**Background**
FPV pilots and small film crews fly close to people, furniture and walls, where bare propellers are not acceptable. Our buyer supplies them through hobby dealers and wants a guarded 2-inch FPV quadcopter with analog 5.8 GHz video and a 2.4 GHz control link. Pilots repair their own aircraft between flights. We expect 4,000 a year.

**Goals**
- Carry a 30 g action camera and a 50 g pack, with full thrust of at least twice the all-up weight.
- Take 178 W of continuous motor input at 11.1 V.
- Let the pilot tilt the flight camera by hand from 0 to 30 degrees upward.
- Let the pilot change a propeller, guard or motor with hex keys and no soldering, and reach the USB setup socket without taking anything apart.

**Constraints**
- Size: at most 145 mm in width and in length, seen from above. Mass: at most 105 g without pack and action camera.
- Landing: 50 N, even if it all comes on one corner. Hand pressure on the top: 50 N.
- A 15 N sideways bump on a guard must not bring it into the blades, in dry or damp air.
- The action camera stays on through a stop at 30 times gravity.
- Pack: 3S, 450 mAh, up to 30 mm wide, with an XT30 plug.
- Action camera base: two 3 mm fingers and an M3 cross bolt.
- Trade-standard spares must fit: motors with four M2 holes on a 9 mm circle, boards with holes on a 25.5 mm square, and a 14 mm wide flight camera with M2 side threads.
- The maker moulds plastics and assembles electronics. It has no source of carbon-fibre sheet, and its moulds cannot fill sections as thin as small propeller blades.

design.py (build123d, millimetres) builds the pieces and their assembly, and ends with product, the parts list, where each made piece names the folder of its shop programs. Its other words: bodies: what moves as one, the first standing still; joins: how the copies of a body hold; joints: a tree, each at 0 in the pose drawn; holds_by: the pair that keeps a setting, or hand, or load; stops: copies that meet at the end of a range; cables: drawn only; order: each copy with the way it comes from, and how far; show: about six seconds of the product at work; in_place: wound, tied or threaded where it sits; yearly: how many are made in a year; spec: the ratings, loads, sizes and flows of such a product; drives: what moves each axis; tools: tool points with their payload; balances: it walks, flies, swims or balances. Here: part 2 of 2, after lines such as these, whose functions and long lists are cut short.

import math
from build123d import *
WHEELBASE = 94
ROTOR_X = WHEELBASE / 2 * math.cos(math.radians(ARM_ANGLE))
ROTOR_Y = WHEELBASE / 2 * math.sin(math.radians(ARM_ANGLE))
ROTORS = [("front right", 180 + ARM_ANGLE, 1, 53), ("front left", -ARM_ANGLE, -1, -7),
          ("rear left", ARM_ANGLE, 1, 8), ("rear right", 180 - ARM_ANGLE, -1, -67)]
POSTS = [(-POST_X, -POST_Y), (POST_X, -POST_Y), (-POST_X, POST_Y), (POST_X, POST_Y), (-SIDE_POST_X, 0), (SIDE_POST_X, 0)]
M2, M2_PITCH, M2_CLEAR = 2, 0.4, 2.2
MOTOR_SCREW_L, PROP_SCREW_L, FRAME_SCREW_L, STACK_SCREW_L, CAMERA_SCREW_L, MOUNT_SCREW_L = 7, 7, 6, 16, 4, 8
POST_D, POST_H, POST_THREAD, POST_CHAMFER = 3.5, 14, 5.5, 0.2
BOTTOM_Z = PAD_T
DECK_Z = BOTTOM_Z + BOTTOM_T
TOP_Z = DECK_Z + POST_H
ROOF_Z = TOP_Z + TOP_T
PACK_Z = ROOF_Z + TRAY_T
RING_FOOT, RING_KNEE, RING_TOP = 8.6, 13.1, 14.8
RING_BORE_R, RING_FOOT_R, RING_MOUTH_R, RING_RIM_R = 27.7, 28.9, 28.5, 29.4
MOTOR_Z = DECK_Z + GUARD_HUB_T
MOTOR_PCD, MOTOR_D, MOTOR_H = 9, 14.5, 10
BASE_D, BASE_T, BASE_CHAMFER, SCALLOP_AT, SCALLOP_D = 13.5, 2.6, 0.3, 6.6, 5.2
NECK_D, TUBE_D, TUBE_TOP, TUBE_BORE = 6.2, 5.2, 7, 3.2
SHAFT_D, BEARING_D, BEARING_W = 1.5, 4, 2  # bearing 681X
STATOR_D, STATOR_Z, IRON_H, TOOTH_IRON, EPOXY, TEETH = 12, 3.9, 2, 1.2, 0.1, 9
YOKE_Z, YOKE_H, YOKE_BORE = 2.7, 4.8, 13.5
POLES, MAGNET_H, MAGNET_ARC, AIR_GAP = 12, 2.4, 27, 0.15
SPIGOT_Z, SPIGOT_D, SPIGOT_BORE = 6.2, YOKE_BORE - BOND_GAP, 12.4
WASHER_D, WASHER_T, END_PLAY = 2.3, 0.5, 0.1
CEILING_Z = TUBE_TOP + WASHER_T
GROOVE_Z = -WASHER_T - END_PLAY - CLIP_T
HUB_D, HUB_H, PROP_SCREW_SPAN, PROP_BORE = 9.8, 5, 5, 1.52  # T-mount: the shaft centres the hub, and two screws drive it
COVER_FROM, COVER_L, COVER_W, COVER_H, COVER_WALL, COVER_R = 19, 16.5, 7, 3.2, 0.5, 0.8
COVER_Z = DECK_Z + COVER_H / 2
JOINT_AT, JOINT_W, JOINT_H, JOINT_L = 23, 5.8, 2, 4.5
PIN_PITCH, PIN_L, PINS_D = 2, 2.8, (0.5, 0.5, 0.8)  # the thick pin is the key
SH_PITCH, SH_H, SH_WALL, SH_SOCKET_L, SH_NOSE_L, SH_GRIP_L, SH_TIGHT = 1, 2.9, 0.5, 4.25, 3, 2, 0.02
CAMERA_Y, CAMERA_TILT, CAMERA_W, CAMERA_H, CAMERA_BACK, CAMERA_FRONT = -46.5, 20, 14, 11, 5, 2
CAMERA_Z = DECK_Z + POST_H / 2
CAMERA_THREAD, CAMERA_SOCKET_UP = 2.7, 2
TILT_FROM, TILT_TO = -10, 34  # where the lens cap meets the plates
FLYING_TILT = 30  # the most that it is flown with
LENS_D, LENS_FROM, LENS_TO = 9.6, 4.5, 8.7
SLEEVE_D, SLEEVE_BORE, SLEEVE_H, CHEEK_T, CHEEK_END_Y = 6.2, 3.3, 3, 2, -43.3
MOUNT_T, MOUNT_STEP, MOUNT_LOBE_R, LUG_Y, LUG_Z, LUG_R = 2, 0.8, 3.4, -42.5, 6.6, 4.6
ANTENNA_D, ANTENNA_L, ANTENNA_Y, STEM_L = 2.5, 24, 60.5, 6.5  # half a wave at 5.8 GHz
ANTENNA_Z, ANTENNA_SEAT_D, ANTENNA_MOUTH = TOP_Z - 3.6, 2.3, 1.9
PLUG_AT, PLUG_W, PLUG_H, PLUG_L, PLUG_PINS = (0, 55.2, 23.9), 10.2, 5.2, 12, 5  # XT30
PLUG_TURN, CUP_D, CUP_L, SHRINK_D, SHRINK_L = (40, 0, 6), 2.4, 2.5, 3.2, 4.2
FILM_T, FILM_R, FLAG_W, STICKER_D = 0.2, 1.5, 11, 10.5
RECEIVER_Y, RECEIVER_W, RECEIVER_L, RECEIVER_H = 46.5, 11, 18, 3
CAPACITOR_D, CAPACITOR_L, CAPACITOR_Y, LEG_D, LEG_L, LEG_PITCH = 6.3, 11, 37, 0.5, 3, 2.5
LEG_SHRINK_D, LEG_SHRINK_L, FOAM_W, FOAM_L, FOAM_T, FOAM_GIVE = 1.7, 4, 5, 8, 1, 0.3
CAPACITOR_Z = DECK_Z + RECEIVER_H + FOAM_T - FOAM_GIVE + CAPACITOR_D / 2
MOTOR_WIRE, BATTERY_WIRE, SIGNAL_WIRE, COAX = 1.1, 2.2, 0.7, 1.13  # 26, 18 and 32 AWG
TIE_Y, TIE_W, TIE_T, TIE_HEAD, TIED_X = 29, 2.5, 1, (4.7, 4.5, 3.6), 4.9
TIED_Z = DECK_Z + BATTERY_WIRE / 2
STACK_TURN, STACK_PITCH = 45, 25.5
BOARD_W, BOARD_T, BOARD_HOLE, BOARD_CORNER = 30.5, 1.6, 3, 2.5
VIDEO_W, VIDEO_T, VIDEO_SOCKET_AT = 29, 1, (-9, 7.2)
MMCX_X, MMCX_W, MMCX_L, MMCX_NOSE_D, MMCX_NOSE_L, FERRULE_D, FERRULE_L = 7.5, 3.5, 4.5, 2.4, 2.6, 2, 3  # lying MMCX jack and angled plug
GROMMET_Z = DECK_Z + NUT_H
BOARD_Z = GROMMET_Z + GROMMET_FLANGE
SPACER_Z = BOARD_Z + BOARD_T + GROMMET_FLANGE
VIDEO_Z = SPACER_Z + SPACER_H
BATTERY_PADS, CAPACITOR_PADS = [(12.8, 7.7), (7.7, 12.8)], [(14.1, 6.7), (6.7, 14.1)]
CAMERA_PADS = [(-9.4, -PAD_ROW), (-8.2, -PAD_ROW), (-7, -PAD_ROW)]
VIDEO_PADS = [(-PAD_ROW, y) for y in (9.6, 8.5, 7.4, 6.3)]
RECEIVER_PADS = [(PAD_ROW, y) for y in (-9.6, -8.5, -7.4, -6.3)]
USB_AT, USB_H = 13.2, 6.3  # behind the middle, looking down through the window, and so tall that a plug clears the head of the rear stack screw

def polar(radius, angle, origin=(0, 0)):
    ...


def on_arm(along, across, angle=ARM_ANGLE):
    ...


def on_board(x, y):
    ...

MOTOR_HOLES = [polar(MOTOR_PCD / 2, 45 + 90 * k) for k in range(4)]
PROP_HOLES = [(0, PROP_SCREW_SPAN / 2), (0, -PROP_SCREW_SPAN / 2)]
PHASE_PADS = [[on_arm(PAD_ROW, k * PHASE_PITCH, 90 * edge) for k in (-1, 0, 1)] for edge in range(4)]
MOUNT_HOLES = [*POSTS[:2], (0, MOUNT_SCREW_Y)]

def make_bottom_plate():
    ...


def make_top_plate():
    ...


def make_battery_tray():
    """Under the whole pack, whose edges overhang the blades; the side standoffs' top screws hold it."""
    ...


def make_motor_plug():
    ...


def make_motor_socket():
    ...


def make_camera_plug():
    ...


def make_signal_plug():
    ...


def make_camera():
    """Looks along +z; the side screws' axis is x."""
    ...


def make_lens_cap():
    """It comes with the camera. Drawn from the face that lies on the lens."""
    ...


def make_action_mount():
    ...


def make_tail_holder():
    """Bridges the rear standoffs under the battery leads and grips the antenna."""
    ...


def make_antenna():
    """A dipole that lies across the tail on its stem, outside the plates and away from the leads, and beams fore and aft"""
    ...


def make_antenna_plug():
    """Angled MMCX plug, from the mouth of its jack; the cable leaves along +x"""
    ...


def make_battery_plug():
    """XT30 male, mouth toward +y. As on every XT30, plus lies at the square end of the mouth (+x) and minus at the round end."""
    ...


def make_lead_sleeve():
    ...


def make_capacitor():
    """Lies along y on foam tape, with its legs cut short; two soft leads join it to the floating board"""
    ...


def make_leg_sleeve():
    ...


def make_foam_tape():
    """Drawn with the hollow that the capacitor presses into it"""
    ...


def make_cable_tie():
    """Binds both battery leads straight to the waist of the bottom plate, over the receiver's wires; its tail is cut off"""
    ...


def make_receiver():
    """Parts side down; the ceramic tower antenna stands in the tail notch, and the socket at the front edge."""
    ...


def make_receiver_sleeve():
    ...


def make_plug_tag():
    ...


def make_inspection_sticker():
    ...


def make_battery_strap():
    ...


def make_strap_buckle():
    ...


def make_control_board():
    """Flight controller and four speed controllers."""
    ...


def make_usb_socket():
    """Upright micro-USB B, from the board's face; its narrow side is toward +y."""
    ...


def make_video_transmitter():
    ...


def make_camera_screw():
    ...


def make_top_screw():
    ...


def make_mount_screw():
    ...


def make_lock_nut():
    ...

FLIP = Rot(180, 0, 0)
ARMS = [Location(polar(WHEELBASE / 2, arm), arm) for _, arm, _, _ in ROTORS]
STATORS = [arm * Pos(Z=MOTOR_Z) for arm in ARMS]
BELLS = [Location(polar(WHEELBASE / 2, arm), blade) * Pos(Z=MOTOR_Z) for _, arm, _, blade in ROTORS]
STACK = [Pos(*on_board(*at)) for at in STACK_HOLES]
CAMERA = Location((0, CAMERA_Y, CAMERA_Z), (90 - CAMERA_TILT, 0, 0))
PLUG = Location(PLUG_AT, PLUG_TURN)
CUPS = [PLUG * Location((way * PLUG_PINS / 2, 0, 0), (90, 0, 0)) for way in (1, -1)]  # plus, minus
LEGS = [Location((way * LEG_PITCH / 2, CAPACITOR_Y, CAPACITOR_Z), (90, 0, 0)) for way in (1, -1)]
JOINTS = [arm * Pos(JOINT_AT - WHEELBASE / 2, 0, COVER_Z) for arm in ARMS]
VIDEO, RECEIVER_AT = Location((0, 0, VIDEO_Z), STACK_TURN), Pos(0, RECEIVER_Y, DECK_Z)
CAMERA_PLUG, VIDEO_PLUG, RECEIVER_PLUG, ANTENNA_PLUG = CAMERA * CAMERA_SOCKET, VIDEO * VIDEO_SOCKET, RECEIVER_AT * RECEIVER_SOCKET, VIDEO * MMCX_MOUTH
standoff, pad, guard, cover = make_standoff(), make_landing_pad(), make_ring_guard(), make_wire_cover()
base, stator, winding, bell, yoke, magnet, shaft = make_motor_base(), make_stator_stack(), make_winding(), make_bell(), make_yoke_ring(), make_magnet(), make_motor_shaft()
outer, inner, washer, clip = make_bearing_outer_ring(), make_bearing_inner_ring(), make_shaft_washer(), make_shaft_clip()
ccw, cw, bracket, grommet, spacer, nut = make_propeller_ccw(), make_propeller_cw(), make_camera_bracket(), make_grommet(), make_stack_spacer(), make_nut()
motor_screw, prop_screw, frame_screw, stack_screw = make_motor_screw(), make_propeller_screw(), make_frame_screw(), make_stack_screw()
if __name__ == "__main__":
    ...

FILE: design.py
    camera_screw, top_screw, mount_screw, lock_nut, sleeve = make_camera_screw(), make_top_screw(), make_mount_screw(), make_lock_nut(), make_lead_sleeve()
    motor_plug, motor_socket, signal_plug, leg_sleeve = make_motor_plug(), make_motor_socket(), make_signal_plug(), make_leg_sleeve()
    assembly = Compound(children=[
        Pos(Z=BOTTOM_Z) * make_bottom_plate(),  # Bottom plate-1
        Pos(Z=TOP_Z) * make_top_plate(),  # Top plate-1
        Pos(Z=ROOF_Z) * make_battery_tray(),  # Battery tray-1
        *[Pos(*at, DECK_Z) * standoff for at in POSTS],  # Standoff
        *[Pos(*at, BOTTOM_Z) * FLIP * frame_screw for at in POSTS],  # Frame screw
        *[Pos(*at, z) * top_screw for z, posts in ((ROOF_Z, POSTS[2:4]), (PACK_Z, POSTS[4:])) for at in posts],  # Top screw
        *[arm * pad for arm in ARMS],  # Landing pad
        *[arm * Pos(Z=DECK_Z) * guard for arm in ARMS],  # Ring guard
        *[arm * Pos(COVER_FROM - WHEELBASE / 2, 0, COVER_Z) * cover for arm in ARMS],  # Wire cover
        *[place * motor_socket for place in JOINTS],  # Motor socket
        *[place * motor_plug for place in JOINTS],  # Motor plug
        *[arm * Pos(*at, BOTTOM_Z) * FLIP * motor_screw for arm in ARMS for at in MOTOR_HOLES],  # Motor screw
        *[place * base for place in STATORS],  # Motor base
        *[place * Pos(Z=STATOR_Z) * stator for place in STATORS],  # Stator stack
        *[place * Pos(Z=STATOR_Z) * winding for place in STATORS],  # Stator winding
        *[place * Pos(Z=z) * outer for place in STATORS for z in (0, TUBE_TOP - BEARING_W)],  # Bearing outer ring
        *[place * Pos(Z=z) * inner for place in BELLS for z in (0, TUBE_TOP - BEARING_W)],  # Bearing inner ring
        *[place * bell for place in BELLS],  # Rotor bell
        *[place * Pos(Z=YOKE_Z) * yoke for place in BELLS],  # Rotor yoke
        *[place * Location((0, 0, SPIGOT_Z - MAGNET_H), 360 / POLES * k) * magnet for place in BELLS for k in range(POLES)],  # Rotor magnet
        *[place * shaft for place in BELLS],  # Motor shaft
        *[place * Pos(Z=z) * washer for place in BELLS for z in (-WASHER_T, TUBE_TOP)],  # Shaft washer
        *[place * Pos(Z=GROOVE_Z) * clip for place in BELLS],  # Shaft clip
        *[place * Pos(Z=MOTOR_H) * ccw for place in BELLS[0::2]],  # Propeller CCW
        *[place * Pos(Z=MOTOR_H) * cw for place in BELLS[1::2]],  # Propeller CW
        *[place * Pos(*at, MOTOR_H + HUB_H) * prop_screw for place in BELLS for at in PROP_HOLES],  # Propeller screw
        *[place * Pos(Z=BOTTOM_Z) * FLIP * stack_screw for place in STACK],  # Stack screw
        *[place * Pos(Z=DECK_Z) * nut for place in STACK],  # Nut
        *[place * Pos(Z=GROMMET_Z) * grommet for place in STACK],  # Grommet
        Location((0, 0, BOARD_Z), STACK_TURN) * make_control_board(),  # Control board-1
        Pos(0, USB_AT, BOARD_Z) * make_usb_socket(),  # USB socket-1
        *[place * Pos(Z=SPACER_Z) * spacer for place in STACK],  # Stack spacer
        VIDEO * make_video_transmitter(),  # Video transmitter-1
        *[place * signal_plug for place in (VIDEO_PLUG, RECEIVER_PLUG)],  # Signal plug
        *[place * Pos(Z=VIDEO_Z + VIDEO_T) * lock_nut for place in STACK],  # Lock nut
        Pos(*MOUNT_HOLES[-1], TOP_Z) * FLIP * lock_nut,  # Lock nut-5
        CAMERA * make_camera(),  # Camera-1
        CAMERA * Pos(Z=LENS_TO) * make_lens_cap(),  # Lens cap-1
        CAMERA_PLUG * make_camera_plug(),  # Camera plug-1
        *[Location((*at, CAMERA_Z), (0, turn, 0)) * bracket for at, turn in zip(POSTS, (180, 0))],  # Camera bracket
        *[CAMERA * Rot(0, turn, 0) * Pos(Z=CAMERA_W / 2 + CHEEK_T) * camera_screw for turn in (-90, 90)],  # Camera screw
        Pos(Z=ROOF_Z) * make_action_mount(),  # Action camera mount-1
        *[Pos(*at, ROOF_Z + MOUNT_T) * mount_screw for at in MOUNT_HOLES],  # Mount screw
        Pos(Z=TOP_Z) * make_tail_holder(),  # Tail holder-1
        Pos(0, ANTENNA_Y, ANTENNA_Z) * make_antenna(),  # Video antenna-1
        ANTENNA_PLUG * make_antenna_plug(),  # Antenna plug-1
        RECEIVER_AT * make_receiver(),  # Receiver-1
        RECEIVER_AT * make_receiver_sleeve(),  # Receiver sleeve-1
        Pos(0, CAPACITOR_Y + CAPACITOR_L - FOAM_L / 2 - 0.5, DECK_Z + RECEIVER_H) * make_foam_tape(),  # Foam tape-1
        Pos(0, CAPACITOR_Y, CAPACITOR_Z) * make_capacitor(),  # Capacitor-1
        *[leg * leg_sleeve for leg in LEGS],  # Leg sleeve
        Pos(Y=TIE_Y) * make_cable_tie(),  # Cable tie-1
        PLUG * make_battery_plug(),  # Battery plug-1
        *[cup * sleeve for cup in CUPS],  # Lead sleeve
        PLUG * Pos(Y=PLUG_L - FLAG_W / 2) * make_plug_tag(),  # Plug tag-1
        Pos(11.2, 10, BOTTOM_Z) * make_inspection_sticker(),  # Inspection sticker-1
        Pos() * make_battery_strap(),  # Battery strap-1
        Pos() * make_strap_buckle(),  # Strap buckle-1
    ])


def copies(piece, count, first=1):
    return [f"{piece}-{first + k}" for k in range(count)]


def of_motor(n, piece, count=1):
    """The copies of a piece that belong to motor n (0 to 3)."""
    return copies(piece, count, n * count + 1)


def propeller_of(n):
    return f"Propeller {'CW' if n % 2 else 'CCW'}-{n // 2 + 1}"


FIXED_PARTS = {"Motor base": 1, "Stator stack": 1, "Stator winding": 1, "Bearing outer ring": 2}
TURNING_PARTS = {"Rotor bell": 1, "Rotor yoke": 1, "Rotor magnet": POLES, "Motor shaft": 1, "Bearing inner ring": 2, "Shaft washer": 2, "Shaft clip": 1}


def motor_copies(n, counts):
    return [copy for piece, count in counts.items() for copy in of_motor(n, piece, count)]


def arm_joins(n):
    return [*[[f"Landing pad-{n + 1}", head, "press"] for head in of_motor(n, "Motor screw", 4)],
            [f"Motor plug-{n + 1}", f"Motor socket-{n + 1}", "press"],
            [f"Wire cover-{n + 1}", "Bottom plate-1", "glue"]]  # double-sided tape


UP, DOWN = [0, 0, 1], [0, 0, -1]


def put(what, way=UP, travel=20):
    return {"put": what if isinstance(what, list) else [what], "from": list(way), "travel": travel}


def out_of(socket):
    return Plane(socket).z_dir


def motor_steps(n):
    """The cover is threaded over the motor's plug, and both slide inward over the socket; the motor follows on its leads."""
    outward = Vector(polar(1, ROTORS[n][1]))
    return [{"group": f"motor lead {n + 1}", "steps": [{"put": [f"Motor plug-{n + 1}"]}, put(f"Wire cover-{n + 1}", -outward)]},
            {"put": [f"@motor lead {n + 1}"], "path": [list(outward * (JOINT_AT - COVER_FROM + 0.1)), [0, 0, 20]]},
            put(motor_copies(n, FIXED_PARTS | TURNING_PARTS))]


def tapped(start, end, male=False):
    return {"male": male, "d": M2, "pitch": M2_PITCH, "from": list(start), "to": list(end)}


def made(folder, material, finish, **more):
    return {"folder": folder, "material": material, "finish": finish, **more}


def bought(name, material, finish, grams, **more):
    return {"bought": name, "material": material, "finish": finish, "grams": grams, **more}


def locked(kind, length, grams):
    """A dry nylon patch, since liquid thread lock cracks the plastics."""
    return bought(f"{kind} M2 x {length} with nylon locking patch", "stainless steel 304", BRIGHT, grams, threads=[tapped((0, 0, 0), (0, 0, -length), True)])


CARBON, SOFT_BLACK, ANODISED, BRIGHT = "#303234 plastic", "#141416 plastic", "black anodised", "stainless steel"
MOTOR = "brushless outrunner motor 1202, 6000 KV, 3S, 4 A, 7 A peak, N52H magnets, 1.5 mm shaft, with three leads"
PROPELLER = "propeller 2020, 2 x 2 inch, three blades, T-mount for a 1.5 mm shaft"
RECEIVER = "2.4 GHz control receiver, 5 V 0.3 W, with ceramic antenna and JST SH socket, in heat-shrink sleeve"
STRAP_NAME = "hook-and-loop battery strap 10 x 150 with steel buckle"
PIECES = {
    "Bottom plate": made("bottom_plate", "FR4", CARBON),
    "Top plate": made("top_plate", "FR4", CARBON),
    "Battery tray": made("battery_tray", "FR4", CARBON),
    "Standoff": made("standoff", "aluminium 6061-T6", ANODISED, threads=[tapped((0, 0, 0), (0, 0, POST_THREAD)), tapped((0, 0, POST_H), (0, 0, POST_H - POST_THREAD))]),
    "Ring guard": made("ring_guard", "PA6-GF30", "#18191c plastic"),
    "Landing pad": made("landing_pad", "TPU", "#b4b6b8 plastic"),
    "Wire cover": made("wire_cover", "PC", "#2c4458 plastic"),
    "Camera bracket": made("camera_bracket", "TPU", SOFT_BLACK),
    "Action camera mount": made("action_mount", "TPU", SOFT_BLACK),
    "Tail holder": made("tail_holder", "TPU", SOFT_BLACK),
    "Control board": made("control_board", "FR4", "#123a78 plastic"),
    "Motor base": bought(MOTOR, "aluminium 7075-T6", ANODISED, 0.7, threads=[tapped((*at, 0), (*at, BASE_T)) for at in MOTOR_HOLES]),
    "Stator stack": bought(MOTOR, "electrical steel M270-35A", "#2f6a4a paint", 0.9),
    "Stator winding": bought(MOTOR, "copper", "copper", 0.5),
    "Rotor bell": bought(MOTOR, "aluminium 7075-T6", ANODISED, 0.6, threads=[tapped((*at, MOTOR_H), (*at, CEILING_Z)) for at in PROP_HOLES]),
    "Rotor yoke": bought(MOTOR, "free-cutting steel 11SMnPb30", "blackened steel", 0.83),
    "Rotor magnet": bought(MOTOR, "neodymium", "nickel", 0.032),
    "Motor shaft": bought(MOTOR, "stainless steel 420", BRIGHT, 0.22),
    "Bearing outer ring": bought(MOTOR, "bearing steel 100Cr6", "steel", 0.1),
    "Bearing inner ring": bought(MOTOR, "bearing steel 100Cr6", "steel", 0.03),
    "Shaft washer": bought(MOTOR, "brass C260", "brass", 0.01),
    "Shaft clip": bought(MOTOR, "spring steel", "blackened steel", 0.012),
    "Propeller CCW": bought(f"{PROPELLER}, anticlockwise", "PC", "clear", 0.72),
    "Propeller CW": bought(f"{PROPELLER}, clockwise", "PC", "clear", 0.72),
    "Motor plug": bought("keyed round-pin plug, 3 poles, 2 mm pitch, 5 A, 8 A peak", "PA6", "black plastic", 0.1),
    "Motor socket": bought("keyed round-pin socket, 3 poles, 2 mm pitch, 5 A, 8 A peak", "PA6", "black plastic", 0.1),
    "Camera plug": bought("JST SH plug, 3 poles, 1 mm pitch, 1 A", "PA6", "black plastic", 0.04),
    "Signal plug": bought("JST SH plug, 4 poles, 1 mm pitch, 1 A", "PA6", "white plastic", 0.05),
    "USB socket": bought("micro-USB B socket, upright, surface mount", "stainless steel 304", "nickel", 0.3),
    "Lens cap": bought("push-on lens cap for a 9.6 mm barrel", "TPE", "#202226 plastic", 0.25),
    "Camera": bought("analog FPV camera, 14 mm, 2.1 mm M7 lens, brass M2 inserts, JST SH socket, 5 V 0.7 W", "ABS", "black plastic", 1.4,
                     threads=[tapped((way * CAMERA_W / 2, 0, 0), (way * (CAMERA_W / 2 - CAMERA_THREAD), 0, 0)) for way in (1, -1)]),
    "Video transmitter": bought("5.8 GHz video transmitter, 25 to 600 mW, 7 to 26 V, 29 x 29, MMCX and JST SH sockets", "FR4", "#20242c plastic", 4),
    "Video antenna": bought("5.8 GHz T dipole antenna on coaxial cable", "brass in heat-shrink", "black plastic", 0.5),
    "Antenna plug": bought("angled MMCX plug for 1.13 mm coaxial cable", "brass C360", "gold", 0.4),
    "Receiver": bought(RECEIVER, "FR4", "#24262a plastic", 0.6),
    "Receiver sleeve": bought(RECEIVER, "PVC", "clear", 0.15),
    "Capacitor": bought("low-ESR electrolytic capacitor 220 uF 25 V, 6.3 x 11", "aluminium", "#14322c plastic", 0.55),
    "Battery plug": bought("XT30 male battery plug, 15 A, 30 A peak", "PA6", "#e0b020 plastic", 1.1),
    "Lead sleeve": bought(f"adhesive-lined heat-shrink sleeve {SHRINK_D} x {SHRINK_L}", "polyolefin", "black plastic", 0.015),
    "Leg sleeve": bought(f"adhesive-lined heat-shrink sleeve {LEG_SHRINK_D} x {LEG_SHRINK_L}", "polyolefin", "black plastic", 0.005),
    "Foam tape": bought(f"double-sided foam tape {FOAM_W} x {FOAM_L} x {FOAM_T}", "foam", "black rubber", 0.02),
    "Battery strap": bought(STRAP_NAME, "fabric", "#242528 fabric", 1.6),
    "Strap buckle": bought(STRAP_NAME, "stainless steel 304", "steel", 0.33),
    "Plug tag": bought("self-adhesive flag label 59 x 11", "PET", "#d2d020 plastic", 0.18, flexible=True),
    "Inspection sticker": bought("self-adhesive round label 10.5", "PET", "white plastic", 0.01),
    "Grommet": bought("anti-vibration grommet M2 for a 3 mm hole, silicone", "silicone", "#2a2c30 rubber", 0.045),
    "Stack spacer": bought("round spacer M2 x 3, bore 2.2, outside 4, nylon", "PA6", "black plastic", 0.03),
    "Cable tie": bought("cable tie 2.5 x 100, nylon, 80 N", "pa66", "black plastic", 0.2, flexible=True),
    "Lock nut": {"bought": "ISO10511 M2"},
    "Nut": {"bought": "ISO4035 M2"},
    "Stack screw": {"bought": f"ISO4762 M2x{STACK_SCREW_L}", "finish": BRIGHT},
    "Motor screw": locked("socket cap screw", MOTOR_SCREW_L, 0.33),
    "Frame screw": locked("socket cap screw", FRAME_SCREW_L, 0.31),
    "Propeller screw": locked("socket cap screw", PROP_SCREW_L, 0.33),
    "Camera screw": locked("button head socket screw", CAMERA_SCREW_L, 0.18),
    "Top screw": locked("button head socket screw", FRAME_SCREW_L, 0.23),
    "Mount screw": locked("flanged button head socket screw", MOUNT_SCREW_L, 0.32),
}


def lead(d, colour, points, first=None, last=None, ends_on="frame"):
    """A wire through points; first and last: its directions at the ends, where they matter."""
    points = [Vector(at) for at in points]
    chords = [b - a for a, b in zip(points, points[1:])]
    ways = [(a / a.length ** 2 + b / b.length ** 2).normalized() for a, b in zip(chords, chords[1:])]
    run_out = lambda way, chord: 2 * way.dot(chord.normalized()) * chord.normalized() - way
    ways = [Vector(first) if first else run_out(ways[0], chords[0]), *ways]
    ways.append(Vector(last) if last else run_out(ways[-1], chords[-1]))
    bodies = ["frame"] * len(chords) + [ends_on]
    digits = lambda vector: [round(value, 2) for value in vector]
    return {"d": d, "finish": f"{INSULATION[colour]} plastic", "through": [[body, digits(at), digits(way.normalized())] for body, at, way in zip(bodies, points, ways)]}


def on_pad(at, d):
    return (*on_board(*at), BOARD_Z + BOARD_T + d / 2)


def at_plug(plug, k):
    """Where a wire leaves a signal plug, k pitches from its middle."""
    return (plug * Pos(k * SH_PITCH, 0, SH_GRIP_L)).position


def motor_lead(n, k):
    """From the coils, out under the yoke and through the cover to the plug; k: -1, 0, 1 across the arm."""
    arm = ROTORS[n][1]
    way = [(WHEELBASE / 2 - 4.6, k * MOTOR_WIRE, MOTOR_Z + 2.6), (WHEELBASE / 2 - 7.5, k * 1.2, MOTOR_Z + 1.1), (COVER_FROM + COVER_L, k * 1.4, COVER_Z + 0.25), (JOINT_AT + JOINT_L, k * PIN_PITCH, COVER_Z)]
    return lead(MOTOR_WIRE, "black", [(*on_arm(along, across, arm), z) for along, across, z in way], last=polar(-1, arm))


def phase_tail(n, k):
    """One arc from the motor's socket to its pad, on which it lies flat."""
    arm, pad = ROTORS[n][1], Vector(*on_board(*PHASE_PADS[(n + 2) % 4][k + 1]), BOARD_Z - MOTOR_WIRE / 2)
    return lead(MOTOR_WIRE, "black", [(*on_arm(JOINT_AT - JOINT_L, k * PIN_PITCH, arm), COVER_Z), pad], first=polar(-1, arm))


def battery_lead(colour, pad, cup, way):
    """Round the rear stack screw, down under the tie, and up beside the capacitor through the notch."""
    along = -out_of(cup)
    end = cup.position - along * CUP_L
    tied = [(way * TIED_X, TIE_Y + edge * TIE_W / 2, TIED_Z + 0.05) for edge in (-1, 1)]
    return lead(BATTERY_WIRE, colour, [on_pad(pad, BATTERY_WIRE), (way * 4.2, 17.5, 10.5), (way * 4.7, 22.7, 8.4), *tied, (way * TIED_X, 35.5, 8.6),
                                       (way * 4.6, 40.5, 13), (way * 3.3 + 0.4, 46, 16.6), end], last=along)


def capacitor_lead(colour, pad, leg, way):
    tip = leg.position + out_of(leg) * LEG_L
    return lead(MOTOR_WIRE, colour, [tip, (way * 2.4, 28.5, CAPACITOR_Z), (way * 5.6, 23, 11.4), (way * 6.5, 18.5, 10.4), on_pad(pad, MOTOR_WIRE)], first=out_of(leg))


def camera_lead(colour, pad, k):
    """Twisted with its two fellows, and bowed behind the camera as slack for the tilt."""
    middle = [(-0.2, -25.5, 7.3), (-2.2, -28.5, 7.2), (-2.6, -31.5, 8.2), (-0.8, -34.5, 10)]
    twist = [(x + 0.6 * math.cos(angle), y, z + 0.6 * math.sin(angle)) for step, (x, y, z) in enumerate(middle) for angle in [math.radians(90 - 120 * k + 52 * step)]]
    start = Vector(on_pad(pad, SIGNAL_WIRE))
    return lead(SIGNAL_WIRE, colour, [start, start + Vector(0.2, -3, -0.1), (2.6 + k, -22.5, 8.9 - 0.3 * k), *twist, at_plug(CAMERA_PLUG, k)], last=-out_of(CAMERA_PLUG), ends_on="camera")


def video_lead(colour, pad, k):
    """A half turn from the control board round the transmitter's edge, and on to its plug; the straight run is slack for unplugging."""
    low, end = BOARD_Z + BOARD_T + SIGNAL_WIRE / 2, at_plug(VIDEO_PLUG, k - 1.5)
    (x, y), inward, radius = pad, Vector(on_board(1, 0)), (end.Z - low) / 2
    turn = [polar(radius, angle, (x, low + radius)) for angle in range(270, 134, -45)]
    return lead(SIGNAL_WIRE, colour, [*[(*on_board(along, y), z) for along, z in turn], end], -inward, inward)


def receiver_lead(colour, pad, k):
    side = (1.5 - k) * 0.8
    return lead(SIGNAL_WIRE, colour, [on_pad(pad, SIGNAL_WIRE), (*on_board(17 + 1.2 * side, -3), 10), (*on_board(17.8 + side, 5), 9.4), (*on_board(17.8 + side, 11), 7),
                                      (0.6 + side, 25.5, DECK_Z + 1), at_plug(RECEIVER_PLUG, 1.5 - k)], last=-out_of(RECEIVER_PLUG))


def antenna_lead():
    ferrule = Plane(ANTENNA_PLUG * Pos(MMCX_W / 2 + FERRULE_L, MMCX_W / 2))
    level = ferrule.origin.Z
    return lead(COAX, "black", [ferrule.origin, (-0.6, 25, level), (0, 34, level), (0, CAPACITOR_Y + CAPACITOR_L, level), (0, ANTENNA_Y - STEM_L, ANTENNA_Z)], ferrule.x_dir, (0, 1, 0))


INSULATION = {"red": "#c0281e", "black": "#161618", "yellow": "#d8c020", "white": "#e4e4e0"}
# Rails
#   battery  11.1 V, 12.6 V full, 29 A peak: 3S pack (not supplied), XT30 plug, red and black leads, control board (capacitor, shunt and surge diode at the inlet)
# no fuse: the board measures current and voltage, and warns through the text overlay
#   5 V 2 A: step-down converter on the control board, for camera and receiver; it and the USB socket each feed the rail through a diode, so USB never reaches the battery rail
#   3.3 V 0.5 A: regulator behind it, for the controllers, gyro, log memory and text overlay
# Loads; all tails are soldered to the control board on the bench, and plugged in the frame
#   motors, 4 A rated and 7 A peak each: three half-bridges each on the control board, three tails to a keyed connector in the wire cover, the motor's own three leads; no brakes or encoders
#   camera: 5 V, ground and video in one twisted lead with a keyed plug, to the text overlay
#   video transmitter: battery, ground, video and data in four wires with a keyed plug; coaxial cable with an MMCX plug to its antenna
#   receiver: 5 V, ground and two serial lines in four wires with a keyed plug
#   stop: disarming or a lost radio link stops the drives, and pulling the plug isolates the pack
CABLES = [*[wire(n, k) for wire in (motor_lead, phase_tail) for n in range(4) for k in (-1, 0, 1)],
          *[battery_lead(*each) for each in zip(("red", "black"), BATTERY_PADS, CUPS, (1, -1))],
          *[capacitor_lead(*each) for each in zip(("red", "black"), CAPACITOR_PADS, LEGS, (1, -1))],
          *[camera_lead(*each) for each in zip(("red", "black", "yellow"), CAMERA_PADS, (-1, 0, 1))],
          *[video_lead(*each) for each in zip(("red", "black", "yellow", "white"), VIDEO_PADS, range(4))],
          *[receiver_lead(*each) for each in zip(("red", "black", "yellow", "white"), RECEIVER_PADS, range(4))],
          antenna_lead()]

VOLTS, LOADED_RPM, IDLE_A, RATED_A, PEAK_A, NM_PER_A = 11.1, 46000, 0.4, 4, 7, 0.0016  # the peak is full throttle on a full pack
SPIN = lambda turns: {f"{name} rotor": hand * 360 * turns for name, _, hand, _ in ROTORS}

product = {
    "name": "Guarded 2-inch FPV quadcopter",
    "yearly": 4000,
    "pieces": PIECES,
    "bodies": {"frame": ["Bottom plate-1"], "camera": ["Camera-1", "Lens cap-1", "Camera plug-1", *copies("Camera screw", 2)],
               **{f"{name} rotor": [*motor_copies(n, TURNING_PARTS), propeller_of(n), *of_motor(n, "Propeller screw", 2)] for n, (name, _, _, _) in enumerate(ROTORS)}},
    "joins": [*[join for n in range(4) for join in arm_joins(n)],
              ["Camera bracket-1", "Standoff-1", "press"], ["Camera bracket-2", "Standoff-2", "press"],
              ["Lens cap-1", "Camera-1", "press"],
              ["Tail holder-1", "Standoff-3", "press"], ["Tail holder-1", "Standoff-4", "press"], ["Video antenna-1", "Tail holder-1", "snap"],
              ["Receiver sleeve-1", "Bottom plate-1", "glue"],  # double-sided tape
              ["Inspection sticker-1", "Bottom plate-1", "glue"], ["Plug tag-1", "Battery plug-1", "glue"],
              ["Camera plug-1", "Camera-1", "press"], ["Signal plug-1", "Video transmitter-1", "press"], ["Signal plug-2", "Receiver-1", "press"],
              ["Antenna plug-1", "Video transmitter-1", "press"], ["USB socket-1", "Control board-1", "solder"],
              ["Foam tape-1", "Receiver sleeve-1", "glue"], ["Capacitor-1", "Foam tape-1", "glue"], *[[sleeve, "Capacitor-1", "glue"] for sleeve in copies("Leg sleeve", 2)],
              ["Cable tie-1", "Bottom plate-1", "tie"],
              ["Battery strap-1", "Top plate-1", "tie"],  # threaded through two slots, and closed on itself by hook and loop
              *[[sleeve, "Battery plug-1", "glue"] for sleeve in copies("Lead sleeve", 2)]],
    "joints": [*[{"name": f"{name} rotor", "type": "hinge", "on": "frame", "moves": f"{name} rotor", "at": [*polar(WHEELBASE / 2, arm), MOTOR_Z], "axis": UP} for name, arm, _, _ in ROTORS],
               {"name": "camera tilt", "type": "hinge", "on": "frame", "moves": "camera", "at": [0, CAMERA_Y, CAMERA_Z], "axis": [-1, 0, 0],
                "range": [TILT_FROM - CAMERA_TILT, TILT_TO - CAMERA_TILT], "holds_by": ["Camera bracket-2", "Camera-1"]}],  # friction of both cheeks
    "stops": [{"joint": "camera tilt", "at": tilt - CAMERA_TILT, "between": ["Lens cap-1", plate]} for tilt, plate in ((TILT_FROM, "Bottom plate-1"), (TILT_TO, "Top plate-1"))],
    "drives": [{"joint": f"{name} rotor", "by": [f"Stator winding-{n + 1}", f"Rotor yoke-{n + 1}"], "rated": (RATED_A - IDLE_A) * NM_PER_A, "peak": (PEAK_A - IDLE_A) * NM_PER_A,
                "speed": 6 * LOADED_RPM} for n, (name, _, _, _) in enumerate(ROTORS)],
    "tools": [{"on": "Action camera mount-1", "at": [0, LUG_Y, ROOF_Z + LUG_Z], "payload_kg": 0.03},  # a very light action camera
              {"on": "Battery tray-1", "at": [0, 0, PACK_Z], "payload_kg": 0.05}],  # the battery pack
    "balances": True,
    "cables": CABLES,
    "order": [  # the board comes with all its tails soldered on, so nothing is soldered in the frame
        {"put": ["Bottom plate-1"]},
        put(copies("Standoff", 6)), put(copies("Frame screw", 6), DOWN), put(copies("Stack screw", 4), DOWN), put(copies("Nut", 4)),
        put(["Receiver-1", "Receiver sleeve-1"]), put("Foam tape-1"),
        {"group": "tail", "steps": [{"put": ["Tail holder-1"]}, put("Video antenna-1", DOWN)]}, put("@tail"),
        {"group": "board", "steps": [{"put": ["Control board-1"]}, put("USB socket-1", DOWN), put(copies("Grommet", 4)), put(copies("Motor socket", 4), DOWN)]}, put("@board"),
        put("Signal plug-2", out_of(RECEIVER_PLUG), 4),
        {"group": "capacitor", "steps": [{"put": ["Capacitor-1"]}, put(copies("Leg sleeve", 2), out_of(LEGS[0]))]}, put("@capacitor"),
        {"group": "plug", "steps": [{"put": ["Battery plug-1"]}, put(copies("Lead sleeve", 2), out_of(CUPS[0]))]}, put("@plug"),
        {"put": ["Cable tie-1"], "in_place": "tied"},
        {"group": "camera", "steps": [{"put": ["Camera-1"]}, put("Camera bracket-1", (-1, 0, 0)), put("Camera bracket-2", (1, 0, 0)), put("Camera screw-1", (-1, 0, 0)), put("Camera screw-2", (1, 0, 0))]},
        put("@camera"), put("Camera plug-1", out_of(CAMERA_PLUG), 4),
        put(copies("Stack spacer", 4)), put("Video transmitter-1"), put(copies("Lock nut", 4)),
        put("Signal plug-1", out_of(VIDEO_PLUG), 4), put("Antenna plug-1", Plane(ANTENNA_PLUG).y_dir, 4),
        put(copies("Ring guard", 4)), *[step for n in range(4) for step in motor_steps(n)],
        put(copies("Motor screw", 16), DOWN), put(copies("Landing pad", 4), DOWN),
        {"group": "roof", "steps": [{"put": ["Top plate-1"]}, put("Action camera mount-1"), put("Mount screw-3"), put("Lock nut-5", DOWN)]}, put("@roof"),
        put(copies("Mount screw", 2)), put("Battery tray-1"), put(copies("Top screw", 4)),
        {"put": ["Battery strap-1", "Strap buckle-1"], "in_place": "threaded"},
        put([propeller_of(n) for n in range(4)]), put(copies("Propeller screw", 8)),
        put("Lens cap-1", (0, *polar(1, 180 - CAMERA_TILT))), put("Inspection sticker-1", DOWN),
        {"put": ["Plug tag-1"], "in_place": "wound"}],
    "show": [{"move": {"camera tilt": -CAMERA_TILT}, "seconds": 0.8}, {"move": {"camera tilt": FLYING_TILT - CAMERA_TILT}, "seconds": 1},
             {"move": SPIN(1), "seconds": 1.2}, {"move": SPIN(8), "seconds": 3, "steady": True}],
    "spec": {"size": [132, None, None], "grams": 92.7, "volts": VOLTS, "watts": round(4 * RATED_A * VOLTS),
             "mates": [["Motor base-1", "PCD 9"], ["Control board-1", "holes 25.5"]],
             "loads": [{"on": "Top plate-1", "newtons": 50, "way": DOWN, "at": [0, 0, ROOF_Z]},  # a hand, or a flat landing at 30 g
                       {"on": "Landing pad-2", "newtons": 50, "way": UP, "at": [ROTOR_X, -ROTOR_Y, 0]},  # the same landing on one corner
                       {"on": "Ring guard-2", "newtons": 15, "way": [-1, 0, 0], "at": [ROTOR_X + RING_FOOT_R, -ROTOR_Y, DECK_Z + RING_KNEE]},  # a bump against a wall
                       {"on": "Action camera mount-1", "newtons": 10, "way": [0, -1, 0], "at": [0, LUG_Y, ROOF_Z + LUG_Z]}]},  # its camera at 30 g
}
